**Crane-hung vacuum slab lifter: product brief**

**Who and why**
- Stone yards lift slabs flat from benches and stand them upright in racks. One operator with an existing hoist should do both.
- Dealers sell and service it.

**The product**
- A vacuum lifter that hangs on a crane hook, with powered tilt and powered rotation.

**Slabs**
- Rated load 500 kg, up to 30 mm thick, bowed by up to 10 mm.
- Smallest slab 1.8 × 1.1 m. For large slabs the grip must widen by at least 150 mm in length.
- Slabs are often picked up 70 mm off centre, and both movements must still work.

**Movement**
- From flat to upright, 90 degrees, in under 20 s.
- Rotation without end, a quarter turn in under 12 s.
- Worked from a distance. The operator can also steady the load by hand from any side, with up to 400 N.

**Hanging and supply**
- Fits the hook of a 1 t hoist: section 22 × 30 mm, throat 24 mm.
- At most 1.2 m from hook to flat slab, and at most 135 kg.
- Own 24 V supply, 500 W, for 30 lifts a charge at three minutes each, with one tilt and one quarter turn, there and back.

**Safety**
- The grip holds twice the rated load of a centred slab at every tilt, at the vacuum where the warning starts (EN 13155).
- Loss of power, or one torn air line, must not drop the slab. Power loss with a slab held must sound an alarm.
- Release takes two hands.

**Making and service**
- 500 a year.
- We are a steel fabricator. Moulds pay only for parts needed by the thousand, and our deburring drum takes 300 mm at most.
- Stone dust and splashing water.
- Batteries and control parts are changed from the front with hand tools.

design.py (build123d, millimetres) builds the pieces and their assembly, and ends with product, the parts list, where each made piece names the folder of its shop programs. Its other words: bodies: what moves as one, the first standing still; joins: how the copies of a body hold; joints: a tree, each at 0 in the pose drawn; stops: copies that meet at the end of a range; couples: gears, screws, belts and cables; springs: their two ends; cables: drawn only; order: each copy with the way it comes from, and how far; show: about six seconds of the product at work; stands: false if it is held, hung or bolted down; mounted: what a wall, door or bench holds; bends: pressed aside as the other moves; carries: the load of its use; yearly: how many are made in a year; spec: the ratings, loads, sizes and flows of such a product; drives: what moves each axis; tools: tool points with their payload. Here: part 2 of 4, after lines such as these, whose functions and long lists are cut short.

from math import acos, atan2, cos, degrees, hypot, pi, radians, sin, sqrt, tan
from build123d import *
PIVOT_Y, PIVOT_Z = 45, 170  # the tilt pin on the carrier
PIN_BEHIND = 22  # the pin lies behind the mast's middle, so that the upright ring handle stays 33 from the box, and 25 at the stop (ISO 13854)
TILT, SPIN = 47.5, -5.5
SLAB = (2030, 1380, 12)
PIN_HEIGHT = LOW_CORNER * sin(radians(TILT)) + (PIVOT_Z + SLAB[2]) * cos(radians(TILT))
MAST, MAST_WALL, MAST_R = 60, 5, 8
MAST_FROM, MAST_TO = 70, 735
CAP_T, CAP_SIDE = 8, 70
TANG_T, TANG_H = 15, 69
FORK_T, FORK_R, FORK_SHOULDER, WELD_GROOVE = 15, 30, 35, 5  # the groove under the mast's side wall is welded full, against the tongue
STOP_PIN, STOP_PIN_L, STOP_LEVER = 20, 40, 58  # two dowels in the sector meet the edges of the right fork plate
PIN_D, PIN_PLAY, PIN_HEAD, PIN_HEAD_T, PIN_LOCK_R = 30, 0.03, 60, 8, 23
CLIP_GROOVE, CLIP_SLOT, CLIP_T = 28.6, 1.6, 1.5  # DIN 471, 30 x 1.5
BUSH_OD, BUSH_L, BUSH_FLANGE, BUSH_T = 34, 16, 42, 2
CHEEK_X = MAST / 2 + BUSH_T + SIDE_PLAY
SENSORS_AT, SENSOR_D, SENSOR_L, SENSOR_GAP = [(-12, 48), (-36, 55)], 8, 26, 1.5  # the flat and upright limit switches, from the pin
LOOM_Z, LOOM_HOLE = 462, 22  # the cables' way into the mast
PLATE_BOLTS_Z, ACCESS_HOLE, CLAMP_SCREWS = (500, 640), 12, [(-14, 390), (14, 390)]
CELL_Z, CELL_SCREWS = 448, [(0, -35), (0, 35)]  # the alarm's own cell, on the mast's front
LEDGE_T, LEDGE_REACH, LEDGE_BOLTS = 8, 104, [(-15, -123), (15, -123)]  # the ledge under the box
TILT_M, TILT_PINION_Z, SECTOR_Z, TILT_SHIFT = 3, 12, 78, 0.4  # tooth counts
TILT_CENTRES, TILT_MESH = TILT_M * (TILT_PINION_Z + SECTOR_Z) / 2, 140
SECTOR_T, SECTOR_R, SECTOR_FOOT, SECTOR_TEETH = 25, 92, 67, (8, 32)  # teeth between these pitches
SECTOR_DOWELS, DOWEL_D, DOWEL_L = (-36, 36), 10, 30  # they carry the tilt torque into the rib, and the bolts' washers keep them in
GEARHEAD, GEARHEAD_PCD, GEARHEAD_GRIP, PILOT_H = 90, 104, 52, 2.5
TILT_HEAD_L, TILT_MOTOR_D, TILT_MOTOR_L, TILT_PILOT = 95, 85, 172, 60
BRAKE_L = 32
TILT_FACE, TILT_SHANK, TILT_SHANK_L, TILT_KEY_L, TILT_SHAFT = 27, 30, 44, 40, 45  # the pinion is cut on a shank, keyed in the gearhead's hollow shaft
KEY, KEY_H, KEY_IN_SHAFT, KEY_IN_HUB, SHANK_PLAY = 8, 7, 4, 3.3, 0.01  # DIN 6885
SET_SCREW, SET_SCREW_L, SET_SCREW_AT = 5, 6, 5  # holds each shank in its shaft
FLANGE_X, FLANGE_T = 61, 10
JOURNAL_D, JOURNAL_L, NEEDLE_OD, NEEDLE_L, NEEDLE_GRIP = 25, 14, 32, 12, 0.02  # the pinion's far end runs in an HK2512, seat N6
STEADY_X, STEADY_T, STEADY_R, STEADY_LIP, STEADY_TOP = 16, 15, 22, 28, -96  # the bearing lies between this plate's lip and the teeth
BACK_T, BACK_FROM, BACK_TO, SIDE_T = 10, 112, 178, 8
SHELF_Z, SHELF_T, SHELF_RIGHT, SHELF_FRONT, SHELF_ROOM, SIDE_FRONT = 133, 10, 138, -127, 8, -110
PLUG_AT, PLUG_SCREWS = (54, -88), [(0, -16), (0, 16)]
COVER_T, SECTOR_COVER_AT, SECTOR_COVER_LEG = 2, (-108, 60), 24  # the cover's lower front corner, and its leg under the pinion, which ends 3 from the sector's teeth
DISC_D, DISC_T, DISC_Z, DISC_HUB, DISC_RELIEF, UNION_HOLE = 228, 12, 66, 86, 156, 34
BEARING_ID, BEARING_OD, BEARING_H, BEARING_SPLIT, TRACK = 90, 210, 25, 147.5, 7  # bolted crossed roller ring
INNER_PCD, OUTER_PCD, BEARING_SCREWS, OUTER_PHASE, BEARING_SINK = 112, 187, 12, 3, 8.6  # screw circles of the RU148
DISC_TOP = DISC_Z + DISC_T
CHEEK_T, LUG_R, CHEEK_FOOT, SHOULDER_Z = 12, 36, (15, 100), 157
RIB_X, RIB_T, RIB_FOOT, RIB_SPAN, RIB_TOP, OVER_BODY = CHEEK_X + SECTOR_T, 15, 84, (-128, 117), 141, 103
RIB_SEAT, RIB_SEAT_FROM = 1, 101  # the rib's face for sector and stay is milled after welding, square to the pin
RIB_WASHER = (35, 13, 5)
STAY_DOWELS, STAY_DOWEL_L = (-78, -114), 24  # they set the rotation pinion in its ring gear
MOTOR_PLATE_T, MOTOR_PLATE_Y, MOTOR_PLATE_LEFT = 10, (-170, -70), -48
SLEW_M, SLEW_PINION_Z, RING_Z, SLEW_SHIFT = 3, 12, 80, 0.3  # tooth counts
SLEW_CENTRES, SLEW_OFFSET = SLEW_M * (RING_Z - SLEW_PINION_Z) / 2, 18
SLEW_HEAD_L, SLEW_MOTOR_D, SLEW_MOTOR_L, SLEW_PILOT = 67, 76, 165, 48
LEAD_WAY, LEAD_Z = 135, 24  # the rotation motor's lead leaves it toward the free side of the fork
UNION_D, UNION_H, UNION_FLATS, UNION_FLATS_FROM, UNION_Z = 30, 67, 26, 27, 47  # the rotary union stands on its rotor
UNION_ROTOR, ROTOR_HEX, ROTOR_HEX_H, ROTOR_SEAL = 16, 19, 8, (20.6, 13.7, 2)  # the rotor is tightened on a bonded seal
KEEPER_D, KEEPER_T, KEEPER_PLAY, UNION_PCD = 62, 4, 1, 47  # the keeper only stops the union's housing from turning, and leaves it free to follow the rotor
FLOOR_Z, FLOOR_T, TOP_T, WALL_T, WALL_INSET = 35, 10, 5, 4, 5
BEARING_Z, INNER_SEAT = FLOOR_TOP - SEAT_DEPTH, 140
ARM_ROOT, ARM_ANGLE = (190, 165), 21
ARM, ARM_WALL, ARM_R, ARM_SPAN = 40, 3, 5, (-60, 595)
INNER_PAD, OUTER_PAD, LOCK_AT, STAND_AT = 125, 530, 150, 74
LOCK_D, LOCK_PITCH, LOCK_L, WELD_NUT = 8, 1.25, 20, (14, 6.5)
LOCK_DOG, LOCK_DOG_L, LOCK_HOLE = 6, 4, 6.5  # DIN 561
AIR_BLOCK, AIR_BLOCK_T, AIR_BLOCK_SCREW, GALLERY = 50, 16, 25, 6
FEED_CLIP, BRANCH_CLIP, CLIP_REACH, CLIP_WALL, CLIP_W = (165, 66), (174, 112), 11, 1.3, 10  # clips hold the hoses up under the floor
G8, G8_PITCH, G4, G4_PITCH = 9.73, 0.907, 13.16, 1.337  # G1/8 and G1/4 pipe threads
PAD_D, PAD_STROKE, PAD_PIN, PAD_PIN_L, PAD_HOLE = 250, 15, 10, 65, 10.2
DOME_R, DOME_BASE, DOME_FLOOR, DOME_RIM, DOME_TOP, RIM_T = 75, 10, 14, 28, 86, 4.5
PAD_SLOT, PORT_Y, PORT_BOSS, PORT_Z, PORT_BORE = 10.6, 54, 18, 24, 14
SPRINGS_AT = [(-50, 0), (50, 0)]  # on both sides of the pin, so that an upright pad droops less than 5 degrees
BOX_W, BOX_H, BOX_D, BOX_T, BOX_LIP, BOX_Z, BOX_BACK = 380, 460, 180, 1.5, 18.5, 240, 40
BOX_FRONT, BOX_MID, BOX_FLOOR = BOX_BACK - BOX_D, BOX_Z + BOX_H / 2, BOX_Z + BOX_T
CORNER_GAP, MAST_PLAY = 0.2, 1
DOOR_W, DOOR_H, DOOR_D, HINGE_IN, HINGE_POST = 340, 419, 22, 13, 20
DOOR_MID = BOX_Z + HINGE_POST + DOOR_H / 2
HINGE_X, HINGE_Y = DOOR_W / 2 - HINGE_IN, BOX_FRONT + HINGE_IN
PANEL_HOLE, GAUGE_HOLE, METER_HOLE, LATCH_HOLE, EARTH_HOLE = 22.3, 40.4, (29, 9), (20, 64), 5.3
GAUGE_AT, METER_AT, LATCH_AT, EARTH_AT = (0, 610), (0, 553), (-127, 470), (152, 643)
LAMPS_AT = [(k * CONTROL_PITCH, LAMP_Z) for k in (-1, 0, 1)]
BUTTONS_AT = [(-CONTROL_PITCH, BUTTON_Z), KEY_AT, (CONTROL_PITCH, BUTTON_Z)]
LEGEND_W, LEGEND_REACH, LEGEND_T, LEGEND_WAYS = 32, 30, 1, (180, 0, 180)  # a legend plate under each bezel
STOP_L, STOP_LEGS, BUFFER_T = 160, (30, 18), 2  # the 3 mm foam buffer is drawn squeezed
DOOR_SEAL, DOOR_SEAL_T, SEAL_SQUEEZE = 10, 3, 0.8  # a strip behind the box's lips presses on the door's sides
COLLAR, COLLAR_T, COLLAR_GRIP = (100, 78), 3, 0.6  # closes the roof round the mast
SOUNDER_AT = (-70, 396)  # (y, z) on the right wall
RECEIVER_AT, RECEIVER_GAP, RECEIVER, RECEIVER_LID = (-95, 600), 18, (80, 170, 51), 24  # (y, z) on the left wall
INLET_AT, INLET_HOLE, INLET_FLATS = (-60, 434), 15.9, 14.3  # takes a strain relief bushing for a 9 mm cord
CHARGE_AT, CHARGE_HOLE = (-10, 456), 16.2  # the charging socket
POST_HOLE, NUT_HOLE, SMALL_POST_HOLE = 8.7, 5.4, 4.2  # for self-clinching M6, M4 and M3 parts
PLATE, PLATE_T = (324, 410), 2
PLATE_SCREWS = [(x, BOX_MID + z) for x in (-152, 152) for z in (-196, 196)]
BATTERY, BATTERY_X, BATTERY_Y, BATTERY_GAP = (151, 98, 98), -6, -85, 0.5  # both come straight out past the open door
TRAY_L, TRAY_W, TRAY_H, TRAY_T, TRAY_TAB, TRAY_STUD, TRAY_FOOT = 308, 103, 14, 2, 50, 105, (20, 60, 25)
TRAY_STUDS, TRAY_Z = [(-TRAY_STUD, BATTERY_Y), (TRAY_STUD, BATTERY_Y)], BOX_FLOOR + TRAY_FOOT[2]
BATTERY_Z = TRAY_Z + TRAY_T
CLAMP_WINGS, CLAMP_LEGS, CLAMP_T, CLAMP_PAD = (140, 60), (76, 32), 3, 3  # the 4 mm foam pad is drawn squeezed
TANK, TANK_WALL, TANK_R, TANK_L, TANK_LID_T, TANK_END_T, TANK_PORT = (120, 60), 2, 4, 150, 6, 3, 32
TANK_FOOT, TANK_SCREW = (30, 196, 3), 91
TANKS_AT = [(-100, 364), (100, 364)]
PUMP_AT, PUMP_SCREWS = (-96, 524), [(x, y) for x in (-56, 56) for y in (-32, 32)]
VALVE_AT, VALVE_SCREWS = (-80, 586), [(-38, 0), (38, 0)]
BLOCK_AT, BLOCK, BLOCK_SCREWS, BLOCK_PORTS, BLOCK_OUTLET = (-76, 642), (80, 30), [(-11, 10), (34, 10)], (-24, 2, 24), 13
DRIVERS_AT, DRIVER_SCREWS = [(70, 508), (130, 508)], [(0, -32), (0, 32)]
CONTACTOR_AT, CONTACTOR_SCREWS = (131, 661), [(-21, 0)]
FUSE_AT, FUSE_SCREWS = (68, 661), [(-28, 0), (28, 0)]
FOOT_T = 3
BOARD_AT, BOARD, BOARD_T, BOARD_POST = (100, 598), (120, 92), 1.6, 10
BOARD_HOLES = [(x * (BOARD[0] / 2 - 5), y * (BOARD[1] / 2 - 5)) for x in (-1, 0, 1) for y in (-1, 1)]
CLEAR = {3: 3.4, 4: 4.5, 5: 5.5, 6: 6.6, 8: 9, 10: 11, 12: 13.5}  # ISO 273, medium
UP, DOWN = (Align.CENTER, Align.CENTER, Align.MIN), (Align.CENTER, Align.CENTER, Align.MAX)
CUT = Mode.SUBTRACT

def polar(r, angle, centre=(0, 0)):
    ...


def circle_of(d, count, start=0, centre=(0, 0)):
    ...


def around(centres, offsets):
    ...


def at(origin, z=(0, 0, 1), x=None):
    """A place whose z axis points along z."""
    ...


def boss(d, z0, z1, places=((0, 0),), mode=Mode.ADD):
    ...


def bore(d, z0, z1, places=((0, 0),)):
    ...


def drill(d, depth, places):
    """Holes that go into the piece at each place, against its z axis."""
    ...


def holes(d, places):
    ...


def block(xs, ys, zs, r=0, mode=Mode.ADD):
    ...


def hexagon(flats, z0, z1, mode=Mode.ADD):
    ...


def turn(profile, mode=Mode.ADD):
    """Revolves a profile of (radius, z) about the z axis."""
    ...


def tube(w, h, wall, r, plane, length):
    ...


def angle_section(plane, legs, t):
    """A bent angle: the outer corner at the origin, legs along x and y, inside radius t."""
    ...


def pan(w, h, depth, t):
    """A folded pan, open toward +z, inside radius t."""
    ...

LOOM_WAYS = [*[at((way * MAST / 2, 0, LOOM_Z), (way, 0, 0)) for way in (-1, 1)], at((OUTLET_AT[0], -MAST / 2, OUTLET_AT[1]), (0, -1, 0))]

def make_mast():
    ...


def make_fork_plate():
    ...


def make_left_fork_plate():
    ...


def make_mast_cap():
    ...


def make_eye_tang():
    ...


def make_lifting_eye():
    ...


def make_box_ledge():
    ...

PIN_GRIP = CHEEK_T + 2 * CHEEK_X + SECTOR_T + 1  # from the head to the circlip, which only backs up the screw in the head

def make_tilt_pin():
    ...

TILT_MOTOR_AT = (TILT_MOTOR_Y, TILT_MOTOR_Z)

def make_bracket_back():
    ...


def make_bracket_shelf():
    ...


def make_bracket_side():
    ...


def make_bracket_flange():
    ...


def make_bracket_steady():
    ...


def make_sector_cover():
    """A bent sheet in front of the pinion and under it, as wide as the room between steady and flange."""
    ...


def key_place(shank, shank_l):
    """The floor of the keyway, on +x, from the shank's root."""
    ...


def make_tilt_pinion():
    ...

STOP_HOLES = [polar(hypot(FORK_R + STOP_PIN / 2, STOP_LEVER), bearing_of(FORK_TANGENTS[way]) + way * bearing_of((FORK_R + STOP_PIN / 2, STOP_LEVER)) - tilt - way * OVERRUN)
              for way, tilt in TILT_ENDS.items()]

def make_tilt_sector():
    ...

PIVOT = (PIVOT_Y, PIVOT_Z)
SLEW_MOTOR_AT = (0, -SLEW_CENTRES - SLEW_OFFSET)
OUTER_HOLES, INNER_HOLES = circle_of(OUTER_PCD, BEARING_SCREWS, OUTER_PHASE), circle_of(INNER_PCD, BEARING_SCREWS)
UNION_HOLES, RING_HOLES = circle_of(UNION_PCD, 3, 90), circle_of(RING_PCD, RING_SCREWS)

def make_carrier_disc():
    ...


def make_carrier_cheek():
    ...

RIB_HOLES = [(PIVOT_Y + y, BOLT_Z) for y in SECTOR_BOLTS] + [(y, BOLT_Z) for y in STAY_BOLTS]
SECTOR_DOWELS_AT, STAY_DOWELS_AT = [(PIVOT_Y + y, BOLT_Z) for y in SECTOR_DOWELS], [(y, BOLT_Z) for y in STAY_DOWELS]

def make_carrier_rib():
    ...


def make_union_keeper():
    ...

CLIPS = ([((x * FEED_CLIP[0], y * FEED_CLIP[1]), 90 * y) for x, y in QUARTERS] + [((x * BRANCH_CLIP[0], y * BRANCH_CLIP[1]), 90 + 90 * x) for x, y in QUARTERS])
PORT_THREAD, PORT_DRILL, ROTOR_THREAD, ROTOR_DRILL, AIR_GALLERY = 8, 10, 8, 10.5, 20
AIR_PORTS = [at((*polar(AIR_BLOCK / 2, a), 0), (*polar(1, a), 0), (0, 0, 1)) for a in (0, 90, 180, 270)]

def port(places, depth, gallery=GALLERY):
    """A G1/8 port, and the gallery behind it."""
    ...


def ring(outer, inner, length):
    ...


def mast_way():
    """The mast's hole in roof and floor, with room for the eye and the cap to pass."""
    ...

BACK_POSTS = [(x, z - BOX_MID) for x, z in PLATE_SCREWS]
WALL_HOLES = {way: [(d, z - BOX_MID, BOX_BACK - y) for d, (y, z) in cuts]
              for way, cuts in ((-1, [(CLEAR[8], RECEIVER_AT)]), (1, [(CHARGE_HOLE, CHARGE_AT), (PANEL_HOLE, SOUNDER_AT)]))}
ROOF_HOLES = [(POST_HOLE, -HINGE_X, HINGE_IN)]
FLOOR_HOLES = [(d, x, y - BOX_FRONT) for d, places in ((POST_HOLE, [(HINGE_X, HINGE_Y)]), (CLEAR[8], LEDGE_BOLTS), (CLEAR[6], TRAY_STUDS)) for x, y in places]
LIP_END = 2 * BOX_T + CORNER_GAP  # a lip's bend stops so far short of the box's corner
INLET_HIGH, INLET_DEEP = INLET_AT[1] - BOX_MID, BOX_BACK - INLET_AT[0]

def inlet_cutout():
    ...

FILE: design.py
def make_box_shell():
    """Back and side walls, with the lips that frame the door; the back lies on z = 0."""
    with BuildPart() as shell:
        with BuildSketch(Plane.XZ):
            with BuildLine():
                for inset in (0, BOX_T):
                    x, front = BOX_W / 2 - inset, BOX_D - inset
                    FilletPolyline((0, inset), (x, inset), (x, front), (BOX_W / 2 - BOX_LIP, front), radius=2 * BOX_T - inset)
                Line((0, 0), (0, BOX_T))
                Line((BOX_W / 2 - BOX_LIP, BOX_D), (BOX_W / 2 - BOX_LIP, BOX_D - BOX_T))
            make_face()
        extrude(amount=BOX_H / 2 - BOX_T, both=True)
        with BuildSketch(Plane.XY.offset(BOX_D)):  # mitres
            x, y = BOX_W / 2, BOX_H / 2
            Polygon((x, y), (x - BOX_LIP, y), (x - BOX_LIP, y - BOX_LIP - CORNER_GAP), (x - 2 * BOX_T, y - LIP_END), (x, y - LIP_END), align=None)
            mirror(about=Plane.XZ)
        extrude(amount=-2 * BOX_T, mode=CUT)
        mirror(about=Plane.YZ)
        bore(POST_HOLE, 0, BOX_T, BACK_POSTS)
        for way, cuts in WALL_HOLES.items():
            for d, high, deep in cuts:
                drill(d, BOX_T, [at((way * BOX_W / 2, high, deep), (way, 0, 0))])
        extrude(at((-BOX_W / 2, INLET_HIGH, INLET_DEEP), (1, 0, 0), (0, 0, 1)) * inlet_cutout(), BOX_T, dir=(1, 0, 0), mode=CUT)
    return shell.part


def box_end(cuts):
    """Roof or floor; its outer face lies on z = 0, and its lip stands at y = 0."""
    with BuildPart() as end:
        extrude(angle_section(Plane.YZ, (BOX_D, BOX_LIP), BOX_T), BOX_W / 2, both=True)
        fillet(end.edges().filter_by(Axis.Z).group_by(Axis.Y)[-1], 2 * BOX_T)
        with BuildSketch(Plane.XZ):  # mitres
            x = BOX_W / 2
            Polygon((x, 0), (x, BOX_LIP), (x - BOX_LIP - CORNER_GAP, BOX_LIP), (x - LIP_END, 2 * BOX_T), (x - LIP_END, 0), align=None)
            mirror(about=Plane.YZ)
        extrude(amount=-2 * BOX_T, mode=CUT)
        extrude(Pos(0, -BOX_FRONT) * mast_way(), BOX_T, mode=CUT)
        for d, x, y in cuts:
            bore(d, 0, BOX_T, [(x, y)])
    return end.part


def make_box_roof():
    return box_end(ROOF_HOLES)


def make_box_floor():
    return box_end(FLOOR_HOLES)


def make_roof_collar():
    """Stretched over eye and cap, and stuck to the roof."""
    with BuildPart() as collar:
        with BuildSketch():
            RectangleRounded(*COLLAR, MAST_R)
            RectangleRounded(MAST - COLLAR_GRIP, MAST - COLLAR_GRIP, MAST_R, mode=CUT)
        extrude(amount=COLLAR_T)
    return collar.part


def make_door_seal():
    with BuildPart() as seal:
        with BuildSketch():
            w, h = DOOR_W - 2 * SEAL_SQUEEZE, DOOR_H - 2 * SEAL_SQUEEZE
            Rectangle(w + 2 * DOOR_SEAL, h + 2 * DOOR_SEAL)
            Rectangle(w, h, mode=CUT)
        extrude(amount=DOOR_SEAL_T)
    return seal.part


def door_cutouts():
    """Seen from inside the box."""
    spot = lambda p: (-p[0], p[1] - DOOR_MID)
    with BuildSketch() as cutouts:
        for d, places in ((PANEL_HOLE, LAMPS_AT + BUTTONS_AT), (GAUGE_HOLE, [GAUGE_AT]), (EARTH_HOLE, [EARTH_AT])):
            with Locations(*map(spot, places)):
                Circle(d / 2)
        with Locations(spot(METER_AT)):
            Rectangle(*METER_HOLE)
        with Locations(spot(LATCH_AT)):
            SlotOverall(LATCH_HOLE[1], LATCH_HOLE[0], rotation=90)
    return cutouts.sketch


DOOR_PIVOT_HOLE = 6.3


def make_door():
    with BuildPart() as door:
        pan(DOOR_W, DOOR_H, DOOR_D, BOX_T)
        extrude(door_cutouts(), BOX_T, mode=CUT)
        drill(DOOR_PIVOT_HOLE, BOX_T, [at((-HINGE_X, way * DOOR_H / 2, HINGE_IN), (0, way, 0)) for way in (-1, 1)])
    return door.part


def make_door_stop():
    with BuildPart() as stop:
        extrude(angle_section(Plane.YZ, STOP_LEGS, BOX_T), STOP_L / 2, both=True)
    return stop.part


FOOT_SCREWS = (around(TANKS_AT, [(0, -TANK_SCREW), (0, TANK_SCREW)]) + around([PUMP_AT], PUMP_SCREWS) + around([VALVE_AT], VALVE_SCREWS)
               + around(DRIVERS_AT, DRIVER_SCREWS) + around([CONTACTOR_AT], CONTACTOR_SCREWS) + around([FUSE_AT], FUSE_SCREWS))
BLOCK_FIXINGS, BOARD_POSTS = around([BLOCK_AT], BLOCK_SCREWS), around([BOARD_AT], BOARD_HOLES)
PLATE_NUTS = FOOT_SCREWS + BLOCK_FIXINGS


def make_mounting_plate():
    with BuildPart() as plate:
        with BuildSketch():
            with Locations((0, BOX_MID)):
                RectangleRounded(*PLATE, 5)
            holes(CLEAR[6], PLATE_SCREWS)
            holes(POST_HOLE, [(0, z) for z in PLATE_BOLTS_Z])
            holes(SMALL_POST_HOLE, BOARD_POSTS)
            holes(NUT_HOLE, PLATE_NUTS)
        extrude(amount=PLATE_T)
    return plate.part


TRAY_HOLES = [(x - BATTERY_X, 0) for x, _ in TRAY_STUDS]


def make_battery_tray():
    """A channel, with a tab at each end that stops the batteries."""
    with BuildPart() as tray:
        for way in (-1, 1):
            extrude(angle_section(Plane((0, -way * TRAY_W / 2, 0), (0, way, 0), (way, 0, 0)), (TRAY_W / 2, TRAY_H), TRAY_T), TRAY_L / 2 - 2 * TRAY_T, both=True)
            extrude(angle_section(Plane((-way * TRAY_L / 2, 0, 0), (way, 0, 0), (0, -way, 0)), (TRAY_H, TRAY_H), TRAY_T), TRAY_TAB / 2, both=True)
        bore(6, 0, TRAY_T, TRAY_HOLES)
    return tray.part


def make_tray_foot():
    with BuildPart() as foot:
        Box(*TRAY_FOOT)
        bore(CLEAR[6], -TRAY_FOOT[2] / 2, TRAY_FOOT[2] / 2)
    return foot.part


CLAMP_Z, CLAMP_MID = BATTERY_Z + BATTERY[2] + CLAMP_PAD, CLAMP_LEGS[0] - CLAMP_WINGS[1] / 2


def make_battery_clamp():
    with BuildPart() as clamp:
        extrude(angle_section(Plane.YZ, CLAMP_LEGS, CLAMP_T), MAST / 2, both=True)
        with Locations((0, CLAMP_MID)):
            Box(*CLAMP_WINGS, CLAMP_T, align=UP)
        drill(CLEAR[5], CLAMP_T, [at((x, CLAMP_T, z - CLAMP_Z), (0, 1, 0)) for x, z in CLAMP_SCREWS])
    return clamp.part


def make_tank_tube():
    with BuildPart() as shell:
        tube(*TANK, TANK_WALL, TANK_R, Plane.XY, TANK_L)
    return shell.part


TANK_PORTS = [(-TANK_PORT, 0), (TANK_PORT, 0)]


def tank_end(t, ports=()):
    with BuildPart() as end:
        with BuildSketch():
            RectangleRounded(*TANK, TANK_R)
            if ports:
                holes(G8, ports)
        extrude(amount=t)
    return end.part


def make_tank_lid():
    return tank_end(TANK_LID_T, TANK_PORTS)


def make_tank_bottom():
    return tank_end(TANK_END_T)


def make_tank_foot():
    with BuildPart() as foot:
        with BuildSketch():
            RectangleRounded(*TANK_FOOT[:2], 5)
            holes(CLEAR[4], [(0, -TANK_SCREW), (0, TANK_SCREW)])
        extrude(amount=TANK_FOOT[2])
    return foot.part


BLOCK_FRONT = [at((x, 0, BLOCK[1] / 2)) for x in BLOCK_PORTS]
BLOCK_IN, BLOCK_OUT = at((-BLOCK[0] / 2, 0, 0), (-1, 0, 0), (0, -1, 0)), at((BLOCK_OUTLET, -BLOCK[1] / 2, 0), (0, -1, 0), (0, 0, 1))
BLOCK_GALLERY, BLOCK_BRANCH = BLOCK[0] / 2 + BLOCK_PORTS[-1] + GALLERY, BLOCK[1] / 2 - 0.5


def make_sensor_block():
    with BuildPart() as manifold:
        Box(BLOCK[0], BLOCK[1], BLOCK[1])
        port([BLOCK_IN], BLOCK_GALLERY)
        port([*BLOCK_FRONT, BLOCK_OUT], BLOCK_BRANCH)
        bore(CLEAR[4], -BLOCK[1] / 2, BLOCK[1] / 2, BLOCK_SCREWS)
    return manifold.part


def make_relay_board():
    with BuildPart() as board:
        with BuildSketch():
            Rectangle(*BOARD)
            holes(3.2, BOARD_HOLES)
        extrude(amount=BOARD_T)
    return board.part


# ---------------------------------------------------------------- standard parts
HEADS = {"ISO4762": {4: (7, 4, 3), 5: (8.5, 5, 4), 6: (10, 6, 5), 8: (13, 8, 6)},  # diameter, height, key
         "ISO7380": {4: (7.6, 2.2, 2.5), 5: (9.5, 2.75, 3), 6: (10.5, 3.3, 4), 8: (14, 4.4, 5)},
         "ISO7045": {3: (5.6, 2.4, 2)}}
HEX_HEADS = {12: (18, 7.5)}


def screw(standard, d, length):
    with BuildPart() as part:
        turn([(0, 0), (d / 2, 0), (d / 2, 0.5 - length), (d / 2 - 0.5, -length), (0, -length)])
        if standard == "ISO4017":
            hexagon(HEX_HEADS[d][0], 0, HEX_HEADS[d][1])
        else:
            head, high, key = HEADS[standard][d]
            crown = [(head / 2, 0.9 * high), (head / 2 - 0.1 * high, high)] if standard == "ISO4762" else [(head / 2, 0.15 * high), (0.4 * head, 0.6 * high), (0.62 * key, high)]
            turn([(0, 0), (head / 2, 0), *crown, (0, high)])
            hexagon(key, 0.45 * high, high, CUT)
    return part.part


def nut(d, flats, high, collar=0):
    with BuildPart() as part:
        hexagon(flats, 0, high)
        if collar:
            boss(0.92 * flats, high, high + collar)
        bore(d, 0, high + collar)
    return part.part


def clinch_nut(d, body, high, hole):
    with BuildPart() as part:
        boss(body, 0, high)
        boss(hole, -0.9, 0)
        bore(d, -0.9, high)
    return part.part


def countersunk(d, head, length):
    with BuildPart() as part:
        turn([(0, 0), (head / 2, 0), (d / 2, (d - head) / 2), (d / 2, 0.5 - length), (d / 2 - 0.5, -length), (0, -length)])
        hexagon(0.6 * d, -0.45 * d, 0, CUT)
    return part.part


def dowel(d, length):
    with BuildPart() as part:
        turn([(0, 0), (d / 2 - 0.5, 0), (d / 2, 2), (d / 2, length), (0, length)])
    return part.part


def make_set_screw():
    """The tip is z = -SET_SCREW_L."""
    with BuildPart() as part:
        r = SET_SCREW / 2
        turn([(0, 0), (r, 0), (r, 0.6 - SET_SCREW_L), (r - 0.6, -SET_SCREW_L), (0, -SET_SCREW_L)])
        hexagon(r, -2, 0, CUT)
    return part.part


def make_lock_bolt():
    """DIN 561; the head's underside is z = 0."""
    with BuildPart() as part:
        hexagon(10, 0, 6)
        shoulder, r = LOCK_DOG_L - LOCK_L, LOCK_DOG / 2
        turn([(0, 0), (LOCK_D / 2, 0), (LOCK_D / 2, shoulder), (r, shoulder), (r, 0.5 - LOCK_L), (r - 0.5, -LOCK_L), (0, -LOCK_L)])
    return part.part


def stud(d, length):
    with BuildPart() as part:
        turn([(0, 0), (d / 2, 0), (d / 2, length - 0.6), (d / 2 - 0.6, length), (0, length)])
    return part.part


def make_pad_pin():
    """ISO 7379 shoulder screw; the head bears on z = 0."""
    with BuildPart() as part:
        boss(16, 0, 7)
        hexagon(5, 3, 7, CUT)
        boss(PAD_PIN - 0.02, -PAD_PIN_L, 0)
        boss(8, -PAD_PIN_L - 13, -PAD_PIN_L)
    return part.part


def make_tilt_bush():
    with BuildPart() as bush:
        boss(BUSH_FLANGE, 0, BUSH_T)
        boss(BUSH_OD, BUSH_T - BUSH_L, 0)
        bore(PIN_D + 0.02, BUSH_T - BUSH_L, BUSH_T)
    return bush.part


def make_circlip():
    with BuildPart() as clip:
        with BuildSketch():
            with Locations((0, 0.6)):
                Circle(CLIP_GROOVE / 2 + 2.9)
            with Locations((0, -CLIP_GROOVE / 2 - 2)):
                RectangleRounded(12, 6, 2)
                Rectangle(4, 8, mode=CUT)
            holes(CLIP_GROOVE, [(0, 0)])
            holes(2, [(x, -CLIP_GROOVE / 2 - 2.5) for x in (-4, 4)])
        extrude(amount=CLIP_T)
    return clip.part


def key(length):
    with BuildPart() as part:
        with BuildSketch():
            SlotOverall(length, KEY)
        extrude(amount=KEY_H)
    return part.part


def grommet(hole, wall, opening):
    """The wall lies from z = 0 down."""
    with BuildPart() as part:
        boss(hole + 4, 0, 2)
        boss(hole + 4, -wall - 2, -wall)
        fillet(part.edges().filter_by(GeomType.CIRCLE), 0.8)
        boss(hole, -wall, 0)
        bore(opening, -wall - 2, 2)
    return part.part


def make_cord_bush():
    """The wall's outer face is z = 0; the cone snaps behind it."""
    with BuildPart() as bush:
        r = INLET_HOLE / 2
        turn([(0, 0), (r - 0.1, 0), (r - 0.1, -BOX_T), (r + 0.5, -BOX_T), (r - 0.9, -12), (0, -12)])
        Box(2 * INLET_HOLE, INLET_FLATS - 0.2, 24, mode=Mode.INTERSECT)
        with BuildSketch():
            Circle(r + 1.5)
            Rectangle(2 * INLET_HOLE, INLET_FLATS + 2.4, mode=Mode.INTERSECT)
        extrude(amount=8)
        bore(9.2, -12, 8)
    return bush.part


def make_tube_plug():
    with BuildPart() as plug:
        inside = ARM / 2 - ARM_WALL
        block((-ARM / 2, ARM / 2), (-ARM / 2, ARM / 2), (0, 4), ARM_R)
        chamfer(plug.edges().group_by(Axis.Z)[-1], 1.5)
        block((-inside, inside), (-inside, inside), (-14, 0), ARM_R - ARM_WALL)  # its ribs are drawn as they lie in the tube
        block((2 - inside, inside - 2), (2 - inside, inside - 2), (-14, 0), mode=CUT)
    return plug.part


def make_bearing_outer():
    with BuildPart() as race:
        r, mid = BEARING_SPLIT / 2 + 0.25, BEARING_H / 2
        turn([(r, 0), (BEARING_OD / 2, 0), (BEARING_OD / 2, BEARING_H), (r, BEARING_H), (r, mid + TRACK), (r + TRACK, mid), (r, mid - TRACK)])
        chamfer([e for e in race.edges().filter_by(GeomType.CIRCLE) if e.radius > BEARING_OD / 2 - 1], 1)
        bore(CLEAR[8], 0, BEARING_H, OUTER_HOLES)
        bore(14, 0, BEARING_SINK, OUTER_HOLES)
    return race.part


def make_bearing_inner():
    with BuildPart() as race:
        r, mid = BEARING_SPLIT / 2, BEARING_H / 2
        turn([(BEARING_ID / 2, 0), (r, 0), (r, mid - TRACK), (r + TRACK, mid), (r, mid + TRACK), (r, BEARING_H), (BEARING_ID / 2, BEARING_H)])
        chamfer([e for e in race.edges().filter_by(GeomType.CIRCLE) if e.radius < BEARING_ID / 2 + 1], 1)
        bore(8, 0, BEARING_H, INNER_HOLES)
    return race.part


# ---------------------------------------------------------------- bought units, as their housings, shafts and ports
SHAFT_IN = 36  # how far the output shafts are drawn into their gearheads


def gearhead(length, pilot, shaft, offset=0):
    """The flange lies on z = 0, the motor is toward +z; the shaft stands off the middle toward +y."""
    with BuildPart() as head:
        block((-GEARHEAD / 2, GEARHEAD / 2), (-GEARHEAD / 2, GEARHEAD / 2), (0, length), 5)
        chamfer(head.edges().group_by(Axis.Z)[-1], 1)
        boss(pilot, -PILOT_H, 0, [(0, offset)])
        bore(shaft + 0.05, -PILOT_H, SHAFT_IN, [(0, offset)])
        bore(CLEAR[6], 0, length, circle_of(GEARHEAD_PCD, 4, 45))
        bore(11, GEARHEAD_GRIP, length, circle_of(GEARHEAD_PCD, 4, 45))
    return head.part


def motor(d, length):
    with BuildPart() as can:
        boss(d, 0, length - BRAKE_L)
        boss(d + 2, 0, 10)
        boss(d + 1.5, length - BRAKE_L - 4, length - BRAKE_L)
        with Locations(*[at((0, way * (d / 2 - 2), length - BRAKE_L - 18), (0, way, 0)) for way in (-1, 1)]):  # brush caps
            Cylinder(8, 5, align=UP)
        with Locations(at((-d / 2 + 1, 0, 22), (-1, 0, 0))):  # earth screw
            Cylinder(4, 3.5, align=UP)
    return can.part


def brake(d):
    with BuildPart() as cover:
        boss(d, 0, BRAKE_L)
        fillet(cover.edges().group_by(Axis.Z)[-1], 5)
        with Locations(*[at((*polar(d / 2 - 1, a), 8), (*polar(1, a), 0), (0, 0, 1)) for a in (0, 180)]):  # the cover's screws
            Cylinder(3.5, 3, align=UP)
    return cover.part


SHAFT_OUT = {"Tilt": 12, "Rotation": 13}  # how far the hollow shafts stand out from the flange


def set_screw_place(shank):
    """The set screw's top, opposite the key, from the end of the hollow shaft."""
    return at((-(shank - SHANK_PLAY) / 2 - SET_SCREW_L, 0, SET_SCREW_AT), (-1, 0, 0))


def output_shaft(d, out, shank, shank_l):
    """A hollow shaft; its mouth is z = 0, its keyway is on +x."""
    with BuildPart() as shaft:
        r, deep = shank / 2, shank_l + 1
        turn([(r + 0.5, 0), (d / 2, 0), (d / 2, out + SHAFT_IN), (0, out + SHAFT_IN), (0, deep), (r, deep), (r, 0.5)])
        block((0, r + KEY_IN_HUB), (-KEY / 2, KEY / 2), (0, deep), mode=CUT)
        drill(SET_SCREW, d / 2, [at((-d / 2, 0, SET_SCREW_AT), (-1, 0, 0))])
    return shaft.part


def make_union_housing():
    with BuildPart() as housing:
        boss(UNION_D, 0, UNION_H)
        chamfer(housing.edges().group_by(Axis.Z)[-1], 1)
        for way in (-1, 1):
            block(sorted((way * UNION_FLATS / 2, way * UNION_D)), (-UNION_D, UNION_D), (UNION_FLATS_FROM, UNION_H), mode=CUT)
        bore(UNION_ROTOR + 0.05, 0, 36)
        bore(UNION_ROTOR + 6.05, 6, 20)  # the room of its two ball bearings
        bore(GALLERY, 0, UNION_H)
        bore(G8, UNION_H - PORT_THREAD, UNION_H)
    return housing.part


ROTOR_SEAT, ROTOR_END = FLOOR_Z + ROTOR_SEAL[2] - UNION_Z, FLOOR_Z - 7 - UNION_Z


def make_union_rotor():
    with BuildPart() as rotor:
        boss(UNION_ROTOR, ROTOR_SEAT, 36)
        boss(UNION_ROTOR + 6, 6, 20)
        hexagon(ROTOR_HEX, ROTOR_SEAT, ROTOR_SEAT + ROTOR_HEX_H)
        boss(G4, ROTOR_END, ROTOR_SEAT)
        bore(GALLERY, ROTOR_END, 36)
    return rotor.part


FITTING_H, ELBOW_H, ELBOW_REACH, HOSE = 19, 14, 21, 6


def fitting_stud():
    boss(G8, -6, 0)
    hexagon(13, 0, 5)


def make_straight_fitting():
    with BuildPart() as fitting:
        fitting_stud()
        boss(11.8, 5, FITTING_H - 2.5)
        boss(10.5, FITTING_H - 2.5, FITTING_H)
        bore(4.5, -6, FITTING_H)
        bore(HOSE, 2, FITTING_H)
    return fitting.part


def make_elbow():
    with BuildPart() as elbow:
        fitting_stud()
        boss(11, 5, ELBOW_H)
        with Locations(at((-6.4, 0, ELBOW_H), (1, 0, 0))):
            Cylinder(6.4, ELBOW_REACH + 3.9, align=UP)
            Cylinder(5.2, ELBOW_REACH + 6.4, align=UP)
        bore(4.2, -6, ELBOW_H + 2)
        drill(4.2, ELBOW_REACH, [at((ELBOW_REACH, 0, ELBOW_H), (1, 0, 0))])
        drill(HOSE, 17, [at((ELBOW_REACH, 0, ELBOW_H), (1, 0, 0))])
    return elbow.part


COCK_H, COCK_PLUG, COCK_SEAT, COCK_LEVER = 22, 7, 8, (26, 9, 6)


def make_pad_cock():
    """An elbow with a plug valve in its corner."""
    with BuildPart() as cock:
        add(make_elbow())
        with Locations((0, 0, COCK_SEAT - 2)):
            Cylinder(7, COCK_H - COCK_SEAT + 2, align=UP)
        bore(4.2, -6, COCK_SEAT)
        drill(4.2, ELBOW_REACH, [at((ELBOW_REACH, 0, ELBOW_H), (1, 0, 0))])
        bore(COCK_PLUG + 0.05, COCK_SEAT, COCK_H)
        bore(COCK_PLUG + 2.05, COCK_H - 3, COCK_H - 1.5)
    return cock.part


def make_cock_lever():
    """Open, the wings lie along the hose."""
    with BuildPart() as lever:
        boss(COCK_PLUG, COCK_SEAT, COCK_H)
        boss(COCK_PLUG + 2, COCK_H - 3, COCK_H - 1.5)
        with BuildSketch(Plane.XY.offset(COCK_H)):
            SlotOverall(*COCK_LEVER[:2])
            Circle(7)
        extrude(amount=COCK_LEVER[2])
        chamfer(lever.edges().group_by(Axis.Z)[-1], 1)
        bore(4.2, COCK_SEAT, ELBOW_H + 2.5)
        drill(4.2, COCK_PLUG, [at((COCK_PLUG, 0, ELBOW_H), (1, 0, 0))])
    return lever.part


CLIP_DROP = HOSE / 2 + CLIP_WALL


def make_hose_clip():
    """It hangs under z = 0; the hose runs along y, and the screw lies toward +x."""
    with BuildPart() as clip:
        with BuildSketch(Plane.XZ):
            with Locations((0, -CLIP_DROP)):
                Circle(CLIP_DROP)
            Rectangle(CLIP_REACH + CLIP_W / 2, 2 * CLIP_WALL, align=(Align.MIN, Align.MAX))
            holes(HOSE, [(0, -CLIP_DROP)])
        extrude(amount=CLIP_W / 2, both=True)
        bore(5.3, -2 * CLIP_WALL, 0, [(CLIP_REACH, 0)])
    return clip.part


TEE_REACH = 19


def make_tee():
    with BuildPart() as tee:
        ends = [at((*polar(TEE_REACH, a), 0), (*polar(1, a), 0), (0, 0, 1)) for a in (0, 90, 180)]
        with Locations(ends[0]):
            Cylinder(6.4, 2 * TEE_REACH, align=DOWN)
        with Locations(ends[1]):
            Cylinder(6, TEE_REACH, align=DOWN)
        drill(4.2, TEE_REACH, ends)
        drill(HOSE, 14, ends)
    return tee.part


def make_check_valve():
    with BuildPart() as valve:
        fitting_stud()
        boss(12.5, 5, 27)
        boss(10.5, 27, 30)
        bore(4.5, -6, 30)
        bore(HOSE, 14, 30)
    return valve.part


def make_vacuum_switch():
    with BuildPart() as switch:
        boss(G8, -6, 0)
        hexagon(19, 0, 14)
        boss(18, 14, 32)
        for x in (-4, 4):  # blade terminals
            block((x - 0.4, x + 0.4), (-3, 3), (32, 40))
        bore(3, -6, 8)
    return switch.part


FILTER_L, FILTER_MID = 46, 20


def make_filter_head():
    with BuildPart() as head:
        fitting_stud()
        block((-14, 14), (-14, 14), (5, 35), 3)
        boss(12, 35, FILTER_L)
        bore(4.5, -6, FILTER_L)
        bore(HOSE, 31, FILTER_L)
    return head.part


def make_filter_bowl():
    with BuildPart() as bowl:
        turn([(13, 0), (13, 42), (9, 52), (4, 54), (4, 58), (0, 58), (0, 51), (8, 50), (11, 41), (11, 0)])
    return bowl.part


def foot(w, h, screws):
    block((-w / 2, w / 2), (-h / 2, h / 2), (0, FOOT_T), 3)
    bore(CLEAR[4], 0, FOOT_T, screws)


PUMP_PORTS = [at((x, 0, 86)) for x in (22, 42)]  # inlet, exhaust


def make_pump():
    with BuildPart() as pump:
        foot(126, 78, PUMP_SCREWS)
        block((-35, 40), (-15, 15), (FOOT_T, 12))  # rubber cradle
        with Locations(at((-62, 0, 34), (1, 0, 0))):
            Cylinder(25, 74, align=UP)
        block((12, 52), (-25, 25), (9, 64), 4)
        block((10, 54), (-26, 26), (64, 76), 4)
        with Locations(*PUMP_PORTS):
            Cylinder(6, 10, align=DOWN)
        drill(HOSE, 15, PUMP_PORTS)
    return pump.part


VALVE_PORTS, VALVE_COILS = [at((x, 0, 42)) for x in (7, -7)], (-23, 23)  # from the tanks, to the filter; suction, release


def make_release_valve():
    with BuildPart() as valve:
        foot(86, 26, VALVE_SCREWS)
        block((-14, 14), (-12, 12), (FOOT_T, 33))
        for x in VALVE_COILS:
            block((x - 9, x + 9), (-14, 14), (FOOT_T, 38), 2)
        with Locations(*VALVE_PORTS):
            Cylinder(6, 10, align=DOWN)
        drill(HOSE, 22, VALVE_PORTS)
    return valve.part


def make_driver():
    with BuildPart() as driver:
        foot(54, 76, DRIVER_SCREWS)  # its heat goes into the mounting plate
        block((-26, 26), (-25, 25), (FOOT_T, 30), 3)
        boss(5, 30, 38, [(-14, 15), (14, 15)])  # supply
        block((-14, 14), (-21, -9), (30, 38))  # plug of motor and brake
        block((-9, 9), (-3, 3), (30, 36))  # plug of the commands
    return driver.part


CONTACTOR_TABS = {"in": (-7, 5), "out": (7, 5), "coil": (0, -7)}


def make_contactor():
    with BuildPart() as contactor:
        block((-27, 0), (-7, 7), (0, FOOT_T), 3)
        bore(CLEAR[4], 0, FOOT_T, CONTACTOR_SCREWS)
        block((-14, 14), (-13, 13), (0, 26), 2)
        for x, y in CONTACTOR_TABS.values():  # sleeved blade plugs
            block((x - 5, x + 5), (y - 3, y + 3), (26, 34))
    return contactor.part


FUSE_STUDS = {"control": -16.5, "charger": -5.5, "battery": 5.5, "drives": 16.5}


def make_fuse_block():
    with BuildPart() as holder:
        foot(66, 26, FUSE_SCREWS)
        block((-23, 23), (-12, 12), (FOOT_T, 18), 2)
        for x in (-14, 0, 14):  # the blade fuses
            block((x - 5.5, x + 5.5), (-9, -5), (18, 26))
        for x in FUSE_STUDS.values():  # keyed plugs; the battery's is the isolator
            block((x - 4.5, x + 4.5), (1, 11), (18, 27))
    return holder.part


CELL = (26.5, 48.5, 17.5)


def make_cell_holder():
    with BuildPart() as holder:
        w, h, deep = CELL
        foot(20, 80, CELL_SCREWS)
        block((-w / 2 - 2, w / 2 + 2), (-h / 2 - 3, h / 2 + 3), (0, FOOT_T + deep - 4), 2)
        for way in (-1, 1):  # two clips snap over the cell
            block(sorted((way * (w / 2 - 0.7), way * (w / 2 + 1.2))), (-5, 5), (FOOT_T, FOOT_T + deep + 1.5))
        block((-w / 2, w / 2), (-h / 2, h / 2), (FOOT_T, FOOT_T + deep), mode=CUT)
    return holder.part


def make_cell():
    with BuildPart() as cell:
        w, h, deep = CELL
        block((-w / 2, w / 2), (-h / 2, h / 2), (FOOT_T, FOOT_T + deep), 2)
    return cell.part


def make_sounder():
    """The wall's outer face is z = 0."""
    with BuildPart() as sounder:
        boss(30, 0, 7)
        chamfer(sounder.edges().group_by(Axis.Z)[-1], 1.5)
        boss(22, -20, 0)
        bore(7, 2, 7)
    return sounder.part


BATTERY_POSTS = {"-": (-60, 30), "+": (-60, -30)}


def make_battery():
    with BuildPart() as battery:
        block((-BATTERY[0] / 2, BATTERY[0] / 2), (-BATTERY[1] / 2, BATTERY[1] / 2), (0, BATTERY[2]), 4)
        chamfer(battery.edges().group_by(Axis.Z)[0], 2)
        for x, y in BATTERY_POSTS.values():
            block((x - 20, x + 12), (y - 20, y + 20), (BATTERY[2] - 12, BATTERY[2]), mode=CUT)
        boss(12, BATTERY[2] - 12, BATTERY[2] - 3, BATTERY_POSTS.values())
    return battery.part


def strip(w, h, t):
    with BuildPart() as part:
        Box(w, h, t, align=UP)
    return part.part


def make_limit_switch():
    with BuildPart() as switch:
        boss(SENSOR_D, -SENSOR_L, 0)
        chamfer(switch.edges(), 0.5)
    return switch.part


def make_motor_socket():
    with BuildPart() as socket:
        foot(20, 42, PLUG_SCREWS)
        with Locations(at((-12, 0, 12), (1, 0, 0))):
            Cylinder(10.5, 24, align=UP)
            Cylinder(7.5, 8, align=UP, mode=CUT)
    return socket.part


def make_motor_plug():
    with BuildPart() as plug:
        turn([(0, -8), (7.5, -8), (7.5, 0), (11, 0), (11, 10), (9, 11), (8, 24), (6, 27), (5, 33), (0, 33)])
    return plug.part


def make_charge_socket():
    with BuildPart() as socket:
        boss(19, 0, 2)
        boss(15.8, 2, 7)
        boss(16, -10, 0)
        bore(2, 0, 7, circle_of(6, 2))  # the live contacts are sleeves, sunk in the insulator
        boss(2, -15, -10, circle_of(6, 2))
    return socket.part


def make_receiver():
    w, h, deep = RECEIVER
    with BuildPart() as case:
        block((-w / 2, w / 2), (-h / 2, h / 2), (RECEIVER_GAP, RECEIVER_GAP + deep), 8)
        chamfer(case.edges().group_by(Axis.Z)[0], 6)
        boss(24, 0, RECEIVER_GAP)  # spring mount
        boss(8, -14, 0)
        with Locations(at((0, -h / 2, RECEIVER_GAP + deep / 2), (0, -1, 0))):  # cable gland
            Cone(11, 7, 10, align=UP)
    return case.part


def make_receiver_lid():
    w, h, _ = RECEIVER
    with BuildPart() as lid:
        block((-w / 2, w / 2), (-h / 2, h / 2), (0, RECEIVER_LID), 8)
        with BuildSketch(Plane.YZ):  # the lower end slopes
            Polygon((-h / 2, RECEIVER_LID - 12), (40 - h / 2, RECEIVER_LID), (-h / 2, RECEIVER_LID), align=None)
        extrude(amount=w, both=True, mode=CUT)
    return lid.part


# Door fittings: the door's face is z = 0, the operator stands at +z.
def make_lamp():
    with BuildPart() as lamp:
        boss(29, 0, 3)
        boss(27, 3, 12)
        fillet(lamp.edges().group_by(Axis.Z)[-1], 4)
        boss(22, -42, 0)
        for way in (-1, 1):  # terminal bays
            block((way * 7 - 6, way * 7 + 6), (-7, 7), (-42, -33), mode=CUT)
    return lamp.part


def make_switch_head():
    with BuildPart() as head:
        turn([(0, -18), (11, -18), (11, 0), (14.75, 0), (14.75, 9), (13, 11), (11.3, 11), (11.3, 3), (0, 3)])
    return head.part


def make_legend_plate():
    with BuildPart() as plate:
        with BuildSketch():
            Circle(LEGEND_W / 2)
            Rectangle(LEGEND_REACH, LEGEND_W, align=(Align.MIN, Align.CENTER))
            holes(PANEL_HOLE, [(0, 0)])
        extrude(amount=LEGEND_T)
    return plate.part


def make_button():
    with BuildPart() as button:
        boss(22.5, 7, 12)
        fillet(button.edges().group_by(Axis.Z)[-1], 1)
    return button.part

def make_key_barrel():
    with BuildPart() as barrel:
        boss(22.5, 3, 12)
        with BuildSketch(Plane.YZ):  # the key
            with Locations((0, 26)):
                RectangleRounded(22, 20, 6)
                holes(4, [(0, 5)])
            with Locations((0, 14)):
                Rectangle(8, 8)
        extrude(amount=1.5, both=True)
    return barrel.part


def make_contact_block():
    with BuildPart() as contacts:
        block((-20, 20), (-15, 15), (-22, -10), 2)
        block((-20, 20), (-10, 10), (-46, -22), 1)
        bore(22, -18, -10)
    return contacts.part


def make_gauge_case():
    with BuildPart() as case:
        turn([(0, -24), (20, -24), (20, 0), (23, 0), (23, 4), (21, 6), (18, 6), (18, 1), (0, 1)])
        boss(11, -38, -24)  # push-in port
        bore(HOSE, -38, -24)
        bore(2, -6, 1)
        bore(5, -8, -6)
    return case.part


def make_gauge_dial():
    with BuildPart() as dial:
        boss(36, 1, 2)
        bore(2, 1, 2)
        with Locations((0, 0, 2)):
            with PolarLocations(15, 11, -45, 270, endpoint=True):
                Box(4, 0.6, 0.4, mode=CUT)
    return dial.part


def make_gauge_pointer():
    with BuildPart() as pointer:
        boss(4, 2, 3.5)
        boss(2, -6, 2)
        boss(5, -8, -6)
        with BuildSketch(Plane.XY.offset(2.8)):
            Polygon((-5, -1), (15, -0.3), (15, 0.3), (-5, 1), align=None, rotation=150)
        extrude(amount=0.5)
    return pointer.part


def make_voltmeter():
    w, h = METER_HOLE[0] / 2 - 0.1, METER_HOLE[1] / 2 - 0.1
    with BuildPart() as meter:
        block((-w - 1, w + 1), (-h - 1, h + 1), (0, 1.5), 1)
        block((-w, w), (-h, h), (-18, 0))
        with BuildSketch(Plane.XZ):  # two barbs on spring arms
            for way in (-1, 1):
                Polygon((way * w, -BOX_T), (way * (w + 0.5), -BOX_T), (way * w, -6), align=None)
        extrude(amount=2, both=True)
    return meter.part


STOP_Y = BOX_FRONT + DOOR_D + BUFFER_T + BOX_T  # the back of the door stop
LATCH_SPINDLE, TONGUE_Z, TONGUE_T = (0, -14), BOX_FRONT - STOP_Y, 3


def make_latch_body():
    with BuildPart() as latch:
        with BuildSketch():
            SlotOverall(LATCH_HOLE[1] + 10, LATCH_HOLE[0] + 6, rotation=90)
        extrude(amount=3)
        with BuildSketch():
            SlotOverall(LATCH_HOLE[1] - 0.2, LATCH_HOLE[0] - 0.2, rotation=90)
        extrude(amount=-8)
        boss(18, -22, -8, [LATCH_SPINDLE])
        bore(10.05, -22, 3, [LATCH_SPINDLE])
    return latch.part


def make_latch_saddle():
    with BuildPart() as saddle:
        block((-15, 15), (-13, 13), (-10, -BOX_T))
        block((-13.5, 13.5), (-13, 13), (-8.5, -BOX_T), mode=CUT)
        bore(18.2, -10, -8.5)
    return saddle.part


def make_latch_handle():
    with BuildPart() as handle:
        boss(10, TONGUE_Z, 3)
        block((-3.5, 3.5), (-3.5, 3.5), (TONGUE_Z - TONGUE_T + 0.2, TONGUE_Z))
        bore(4, TONGUE_Z - TONGUE_T, TONGUE_Z + 9)
        with BuildSketch(Plane.XY.offset(3)):
            with Locations((0, 17)):
                SlotOverall(52, 18, rotation=90)
        extrude(amount=4)
        bore(10, 6, 7)
    return handle.part


def make_latch_tongue():
    with BuildPart() as tongue:
        with BuildSketch(Plane.XY.offset(TONGUE_Z)):
            with Locations((-16, 0)):
                SlotOverall(50, 18)
            Rectangle(7, 7, mode=CUT)
        extrude(amount=-TONGUE_T)
    return tongue.part


def make_slab():
    with BuildPart() as slab:
        Box(*SLAB, align=DOWN)
    return slab.part


# ---------------------------------------------------------------- places
MAST_AT = Pos(0, 0, PIN_HEIGHT)
TILT_AXIS = MAST_AT * Pos(0, PIN_BEHIND)
CARRIER = TILT_AXIS * Rot(TILT, 0, 0) * Pos(0, -PIVOT_Y, -PIVOT_Z)
FRAME = CARRIER * Rot(0, 0, SPIN)
FLIP = Rot(180, 0, 0)
CORNERS = [(1, 1, ARM_ANGLE), (-1, 1, 180 - ARM_ANGLE), (-1, -1, 180 + ARM_ANGLE), (1, -1, -ARM_ANGLE)]
ARMS = [FRAME * Pos(x * ARM_ROOT[0], y * ARM_ROOT[1], 0) * Rot(0, 0, a) for x, y, a in CORNERS]
INWARD = [-x * y for x, y, _ in CORNERS]  # the side of each arm that faces the long axis
PADS = ([arm * Pos(INNER_PAD, 0, 0) * Rot(0, 0, 90 + 90 * side) for arm, side in zip(ARMS, INWARD)]
        + [arm * Pos(OUTER_PAD, 0, 0) * Rot(0, 0, 90 - 90 * side) for arm, side in zip(ARMS, INWARD)])
PAD_PORT = Pos(0, PORT_Y, PORT_Z) * Rot(0, 0, 90)
TEES = [arm * Pos(*((10, 200 * side, 40) if y < 0 else (40, 70 * side, 44))) * Rot(0, 0, 0 if side > 0 else 180) for arm, side, (_, y, _) in zip(ARMS, INWARD, CORNERS)]


def side_on(x):
    """A plate that is drawn in y and z, from x to the right."""
    return Plane.YZ.offset(x).location


def face_on(y):
    """A plate that is drawn in x and z, from y to the front."""
    return Plane.XZ.offset(-y).location


def on(frame, points, z=0, then=Pos()):
    return [frame * Pos(x, y, z) * then for x, y in points]


TILT_RATIO, SLEW_RATIO = SECTOR_Z / TILT_PINION_Z, RING_Z / SLEW_PINION_Z
TILT_HEAD = MAST_AT * side_on(FLANGE_X + FLANGE_T) * Pos(*TILT_MOTOR_AT)
TILT_OUT = TILT_HEAD * Pos(0, 0, -SHAFT_OUT["Tilt"]) * Rot(0, 0, TILT_MESH + 180 + 180 / TILT_PINION_Z + (TILT_MESH - TILT) * TILT_RATIO)
SLEW_HEAD = CARRIER * Pos(*SLEW_MOTOR_AT, OVER_BODY + MOTOR_PLATE_T)
SLEW_OUT = SLEW_HEAD * Pos(0, SLEW_OFFSET, -SHAFT_OUT["Rotation"]) * Rot(0, 0, 270 + (SPIN - 270) * SLEW_RATIO)
SLEW_LEAD = SLEW_HEAD * at((*polar(SLEW_MOTOR_D / 2, LEAD_WAY), SLEW_HEAD_L + LEAD_Z), (*polar(1, LEAD_WAY), 0), (0, 0, 1))
PIN = CARRIER * side_on(-CHEEK_X - CHEEK_T) * Pos(*PIVOT)
RIB = CARRIER * side_on(RIB_X - RIB_SEAT)
SECTOR = CARRIER * side_on(CHEEK_X) * Pos(*PIVOT)
FORK = TILT_AXIS * side_on(MAST / 2 - FORK_T)
SENSORS = on(TILT_AXIS * side_on(CHEEK_X - SENSOR_GAP), SENSORS_AT)
UNION, KEEPER = CARRIER * Pos(0, 0, UNION_Z), CARRIER * Pos(0, 0, DISC_TOP)
CLIPS_AT = [FRAME * Pos(*p, FLOOR_Z) * Rot(0, 0, way) for p, way in CLIPS]
SPRING_SEATS = [seat for pad in PADS for seat in on(pad, SPRINGS_AT, DOME_FLOOR)]
AIR = FRAME * Pos(0, 0, FLOOR_Z - AIR_BLOCK_T / 2) * Rot(0, 0, 45)
SOCKET_ON_SHELF = MAST_AT * Pos(*PLUG_AT, SHELF_Z + SHELF_T)
PLUG = SOCKET_ON_SHELF * at((-12, 0, 12), (-1, 0, 0))
DOOR, PANEL = MAST_AT * face_on(BOX_FRONT), MAST_AT * face_on(MAST / 2)
HINGES = [MAST_AT * at((HINGE_X, HINGE_Y, BOX_MID - way * BOX_H / 2), (0, 0, way)) for way in (1, -1)]
LEFT_WALL = MAST_AT * at((-BOX_W / 2, *RECEIVER_AT), (-1, 0, 0), (0, -1, 0))
CHARGE = MAST_AT * at((BOX_W / 2, *CHARGE_AT), (1, 0, 0))
SOUNDER = MAST_AT * at((BOX_W / 2, *SOUNDER_AT), (1, 0, 0))
CELL_HOLDER = MAST_AT * face_on(-MAST / 2) * Pos(0, CELL_Z)
BATTERIES = [MAST_AT * Pos(BATTERY_X, BATTERY_Y, BATTERY_Z) * Rot(0, 0, a) * Pos(-BATTERY[0] / 2 - BATTERY_GAP, 0, 0) for a in (0, 180)]
TANKS = on(PANEL, TANKS_AT, TANK_FOOT[2] + TANK[1] / 2, at((0, -TANK_L / 2, 0), (0, 1, 0)))
TANK_TOPS = [p for tank in TANKS for p in on(tank, TANK_PORTS, TANK_L + TANK_LID_T)]
TANK_ELBOWS = [p * Rot(0, 0, -90) for p in TANK_TOPS[1:]]
SENSOR_BLOCK = PANEL * Pos(*BLOCK_AT, BLOCK[1] / 2)
BLOCK_ELBOWS = [SENSOR_BLOCK * BLOCK_FRONT[2] * Rot(0, 0, -90), SENSOR_BLOCK * BLOCK_OUT]
PUMP, VALVE, FUSE, CONTACTOR = (PANEL * Pos(*p) for p in (PUMP_AT, VALVE_AT, FUSE_AT, CONTACTOR_AT))
DRIVERS = on(PANEL, DRIVERS_AT)
RELAY_BOARD = PANEL * Pos(*BOARD_AT, BOARD_POST - PLATE_T)
OPERATORS = on(DOOR, BUTTONS_AT, LEGEND_T)
BEHIND_DOOR = Pos(0, 0, -BOX_T) * FLIP
SPINDLE = DOOR * Pos(*LATCH_AT) * Pos(*LATCH_SPINDLE)


def put(piece, *places):
    return [place * piece for place in places]


if __name__ == "__main__":
    lamp, washer_8, elbow, button = make_lamp(), ring(16, 8.4, 1.6), make_elbow(), make_button()
    assembly = Compound(children=[
        MAST_AT * make_mast(),  # Mast-1
        FORK * make_fork_plate(),  # Fork plate-1
        TILT_AXIS * side_on(-MAST / 2) * make_left_fork_plate(),  # Left fork plate-1
        MAST_AT * Pos(0, 0, MAST_TO) * make_mast_cap(),  # Mast cap-1
        MAST_AT * face_on(TANG_T / 2) * Pos(0, MAST_TO + CAP_T) * make_eye_tang(),  # Eye tang-1
        MAST_AT * Pos(0, 0, MAST_TO + CAP_T) * make_lifting_eye(),  # Lifting eye-1
        MAST_AT * Pos(0, 0, BOX_Z - LEDGE_T) * make_box_ledge(),  # Box ledge-1
        *put(make_tilt_bush(), *[TILT_AXIS * at((way * MAST / 2, 0, 0), (way, 0, 0)) for way in (1, -1)]),  # Tilt bush
        SENSORS[0] * make_limit_switch(),  # Flat limit switch-1
        SENSORS[1] * make_limit_switch(),  # Upright limit switch-1
        *put(nut(8, 13, 4), *on(FORK, SENSORS_AT, 0, FLIP)),  # Limit switch nut
        *put(grommet(LOOM_HOLE, MAST_WALL, 18), *[MAST_AT * place for place in LOOM_WAYS]),  # Loom grommet
        # Tilt drive
        MAST_AT * face_on(-MAST / 2) * make_bracket_back(),  # Bracket back-1
        MAST_AT * Pos(0, 0, SHELF_Z) * make_bracket_shelf(),  # Bracket shelf-1
        MAST_AT * side_on(-MAST / 2 - SIDE_T) * make_bracket_side(),  # Bracket side-1
        MAST_AT * side_on(FLANGE_X) * make_bracket_flange(),  # Bracket flange-1
        MAST_AT * side_on(STEADY_X) * make_bracket_steady(),  # Bracket steady-1
        MAST_AT * Pos((STEADY_X + STEADY_T + FLANGE_X) / 2, *SECTOR_COVER_AT) * make_sector_cover(),  # Sector cover-1
        MAST_AT * side_on(STEADY_X + STEADY_T - NEEDLE_L) * Pos(*TILT_MOTOR_AT) * ring(NEEDLE_OD, JOURNAL_D + 0.02, NEEDLE_L),  # Pinion bearing-1
        TILT_HEAD * gearhead(TILT_HEAD_L, TILT_PILOT, TILT_SHAFT),  # Tilt gearhead-1
        TILT_HEAD * Pos(0, 0, TILT_HEAD_L) * motor(TILT_MOTOR_D, TILT_MOTOR_L),  # Tilt motor-1
        TILT_HEAD * Pos(0, 0, TILT_HEAD_L + TILT_MOTOR_L - BRAKE_L) * brake(TILT_MOTOR_D),  # Tilt brake-1
        TILT_OUT * output_shaft(TILT_SHAFT, SHAFT_OUT["Tilt"], TILT_SHANK, TILT_SHANK_L),  # Tilt output shaft-1
        TILT_OUT * key_place(TILT_SHANK, TILT_SHANK_L) * key(TILT_KEY_L),  # Tilt key-1
        TILT_OUT * Pos(0, 0, -TILT_FACE) * make_tilt_pinion(),  # Tilt pinion-1
        TILT_OUT * set_screw_place(TILT_SHANK) * make_set_screw(),  # Tilt pinion screw-1
        *put(screw("ISO4762", 6, 60), *[p for head in (TILT_HEAD, SLEW_HEAD) for p in on(head, circle_of(GEARHEAD_PCD, 4, 45), GEARHEAD_GRIP)]),  # Gearhead screw
        SOCKET_ON_SHELF * make_motor_socket(),  # Motor socket-1
        PLUG * make_motor_plug(),  # Motor plug-1
        *put(screw("ISO7380", 4, 8), *on(SOCKET_ON_SHELF, PLUG_SCREWS, FOOT_T)),  # Motor socket screw
        # Carrier
        CARRIER * Pos(0, 0, DISC_Z) * make_carrier_disc(),  # Carrier disc-1
        CARRIER * side_on(-CHEEK_X - CHEEK_T) * make_carrier_cheek(),  # Carrier cheek-1
        RIB * make_carrier_rib(),  # Carrier rib-1
        SECTOR * make_tilt_sector(),  # Tilt sector-1
        *put(dowel(STOP_PIN, STOP_PIN_L), *on(SECTOR, STOP_HOLES, SECTOR_T - STOP_PIN_L)),  # Tilt stop
        *put(ring(*RIB_WASHER), *on(RIB, RIB_HOLES, RIB_T)),  # Rib washer
        *put(screw("ISO4017", 12, 30), *on(RIB, RIB_HOLES, RIB_T + RIB_WASHER[2])),  # Rib bolt
        *put(dowel(DOWEL_D, DOWEL_L), *on(RIB, SECTOR_DOWELS_AT, RIB_T - DOWEL_L)),  # Sector dowel
        *put(dowel(DOWEL_D, STAY_DOWEL_L), *on(RIB, STAY_DOWELS_AT, RIB_T - STAY_DOWEL_L)),  # Stay dowel
        PIN * make_tilt_pin(),  # Tilt pin-1
        PIN * Pos(0, -PIN_LOCK_R, -PIN_HEAD_T) * FLIP * screw("ISO7380", 6, 16),  # Tilt pin screw-1
        PIN * Pos(0, 0, PIN_GRIP + 0.05) * Rot(0, 0, 180) * make_circlip(),  # Tilt pin circlip-1
        CARRIER * Pos(0, 0, BEARING_Z) * make_bearing_outer(),  # Slewing ring outer race-1
        FRAME * Pos(0, 0, BEARING_Z) * make_bearing_inner(),  # Slewing ring inner race-1
        *put(screw("ISO4762", 8, 25), *on(CARRIER, OUTER_HOLES, BEARING_Z + BEARING_SINK, FLIP)),  # Outer race screw
        *put(screw("ISO4762", 8, 25), *on(FRAME, INNER_HOLES, FLOOR_Z, FLIP)),  # Inner race screw
        UNION * make_union_housing(),  # Rotary union housing-1
        UNION * Rot(0, 0, SPIN) * make_union_rotor(),  # Rotary union rotor-1
        FRAME * Pos(0, 0, FLOOR_Z) * ring(*ROTOR_SEAL),  # Rotor seal-1
        KEEPER * make_union_keeper(),  # Union keeper-1
        *put(screw("ISO7380", 5, 12), *on(KEEPER, UNION_HOLES, KEEPER_T)),  # Union screw
        *put(make_straight_fitting(), UNION * Pos(0, 0, UNION_H), *[AIR * p * Rot(0, 0, 90) for p in AIR_PORTS]),  # Straight fitting
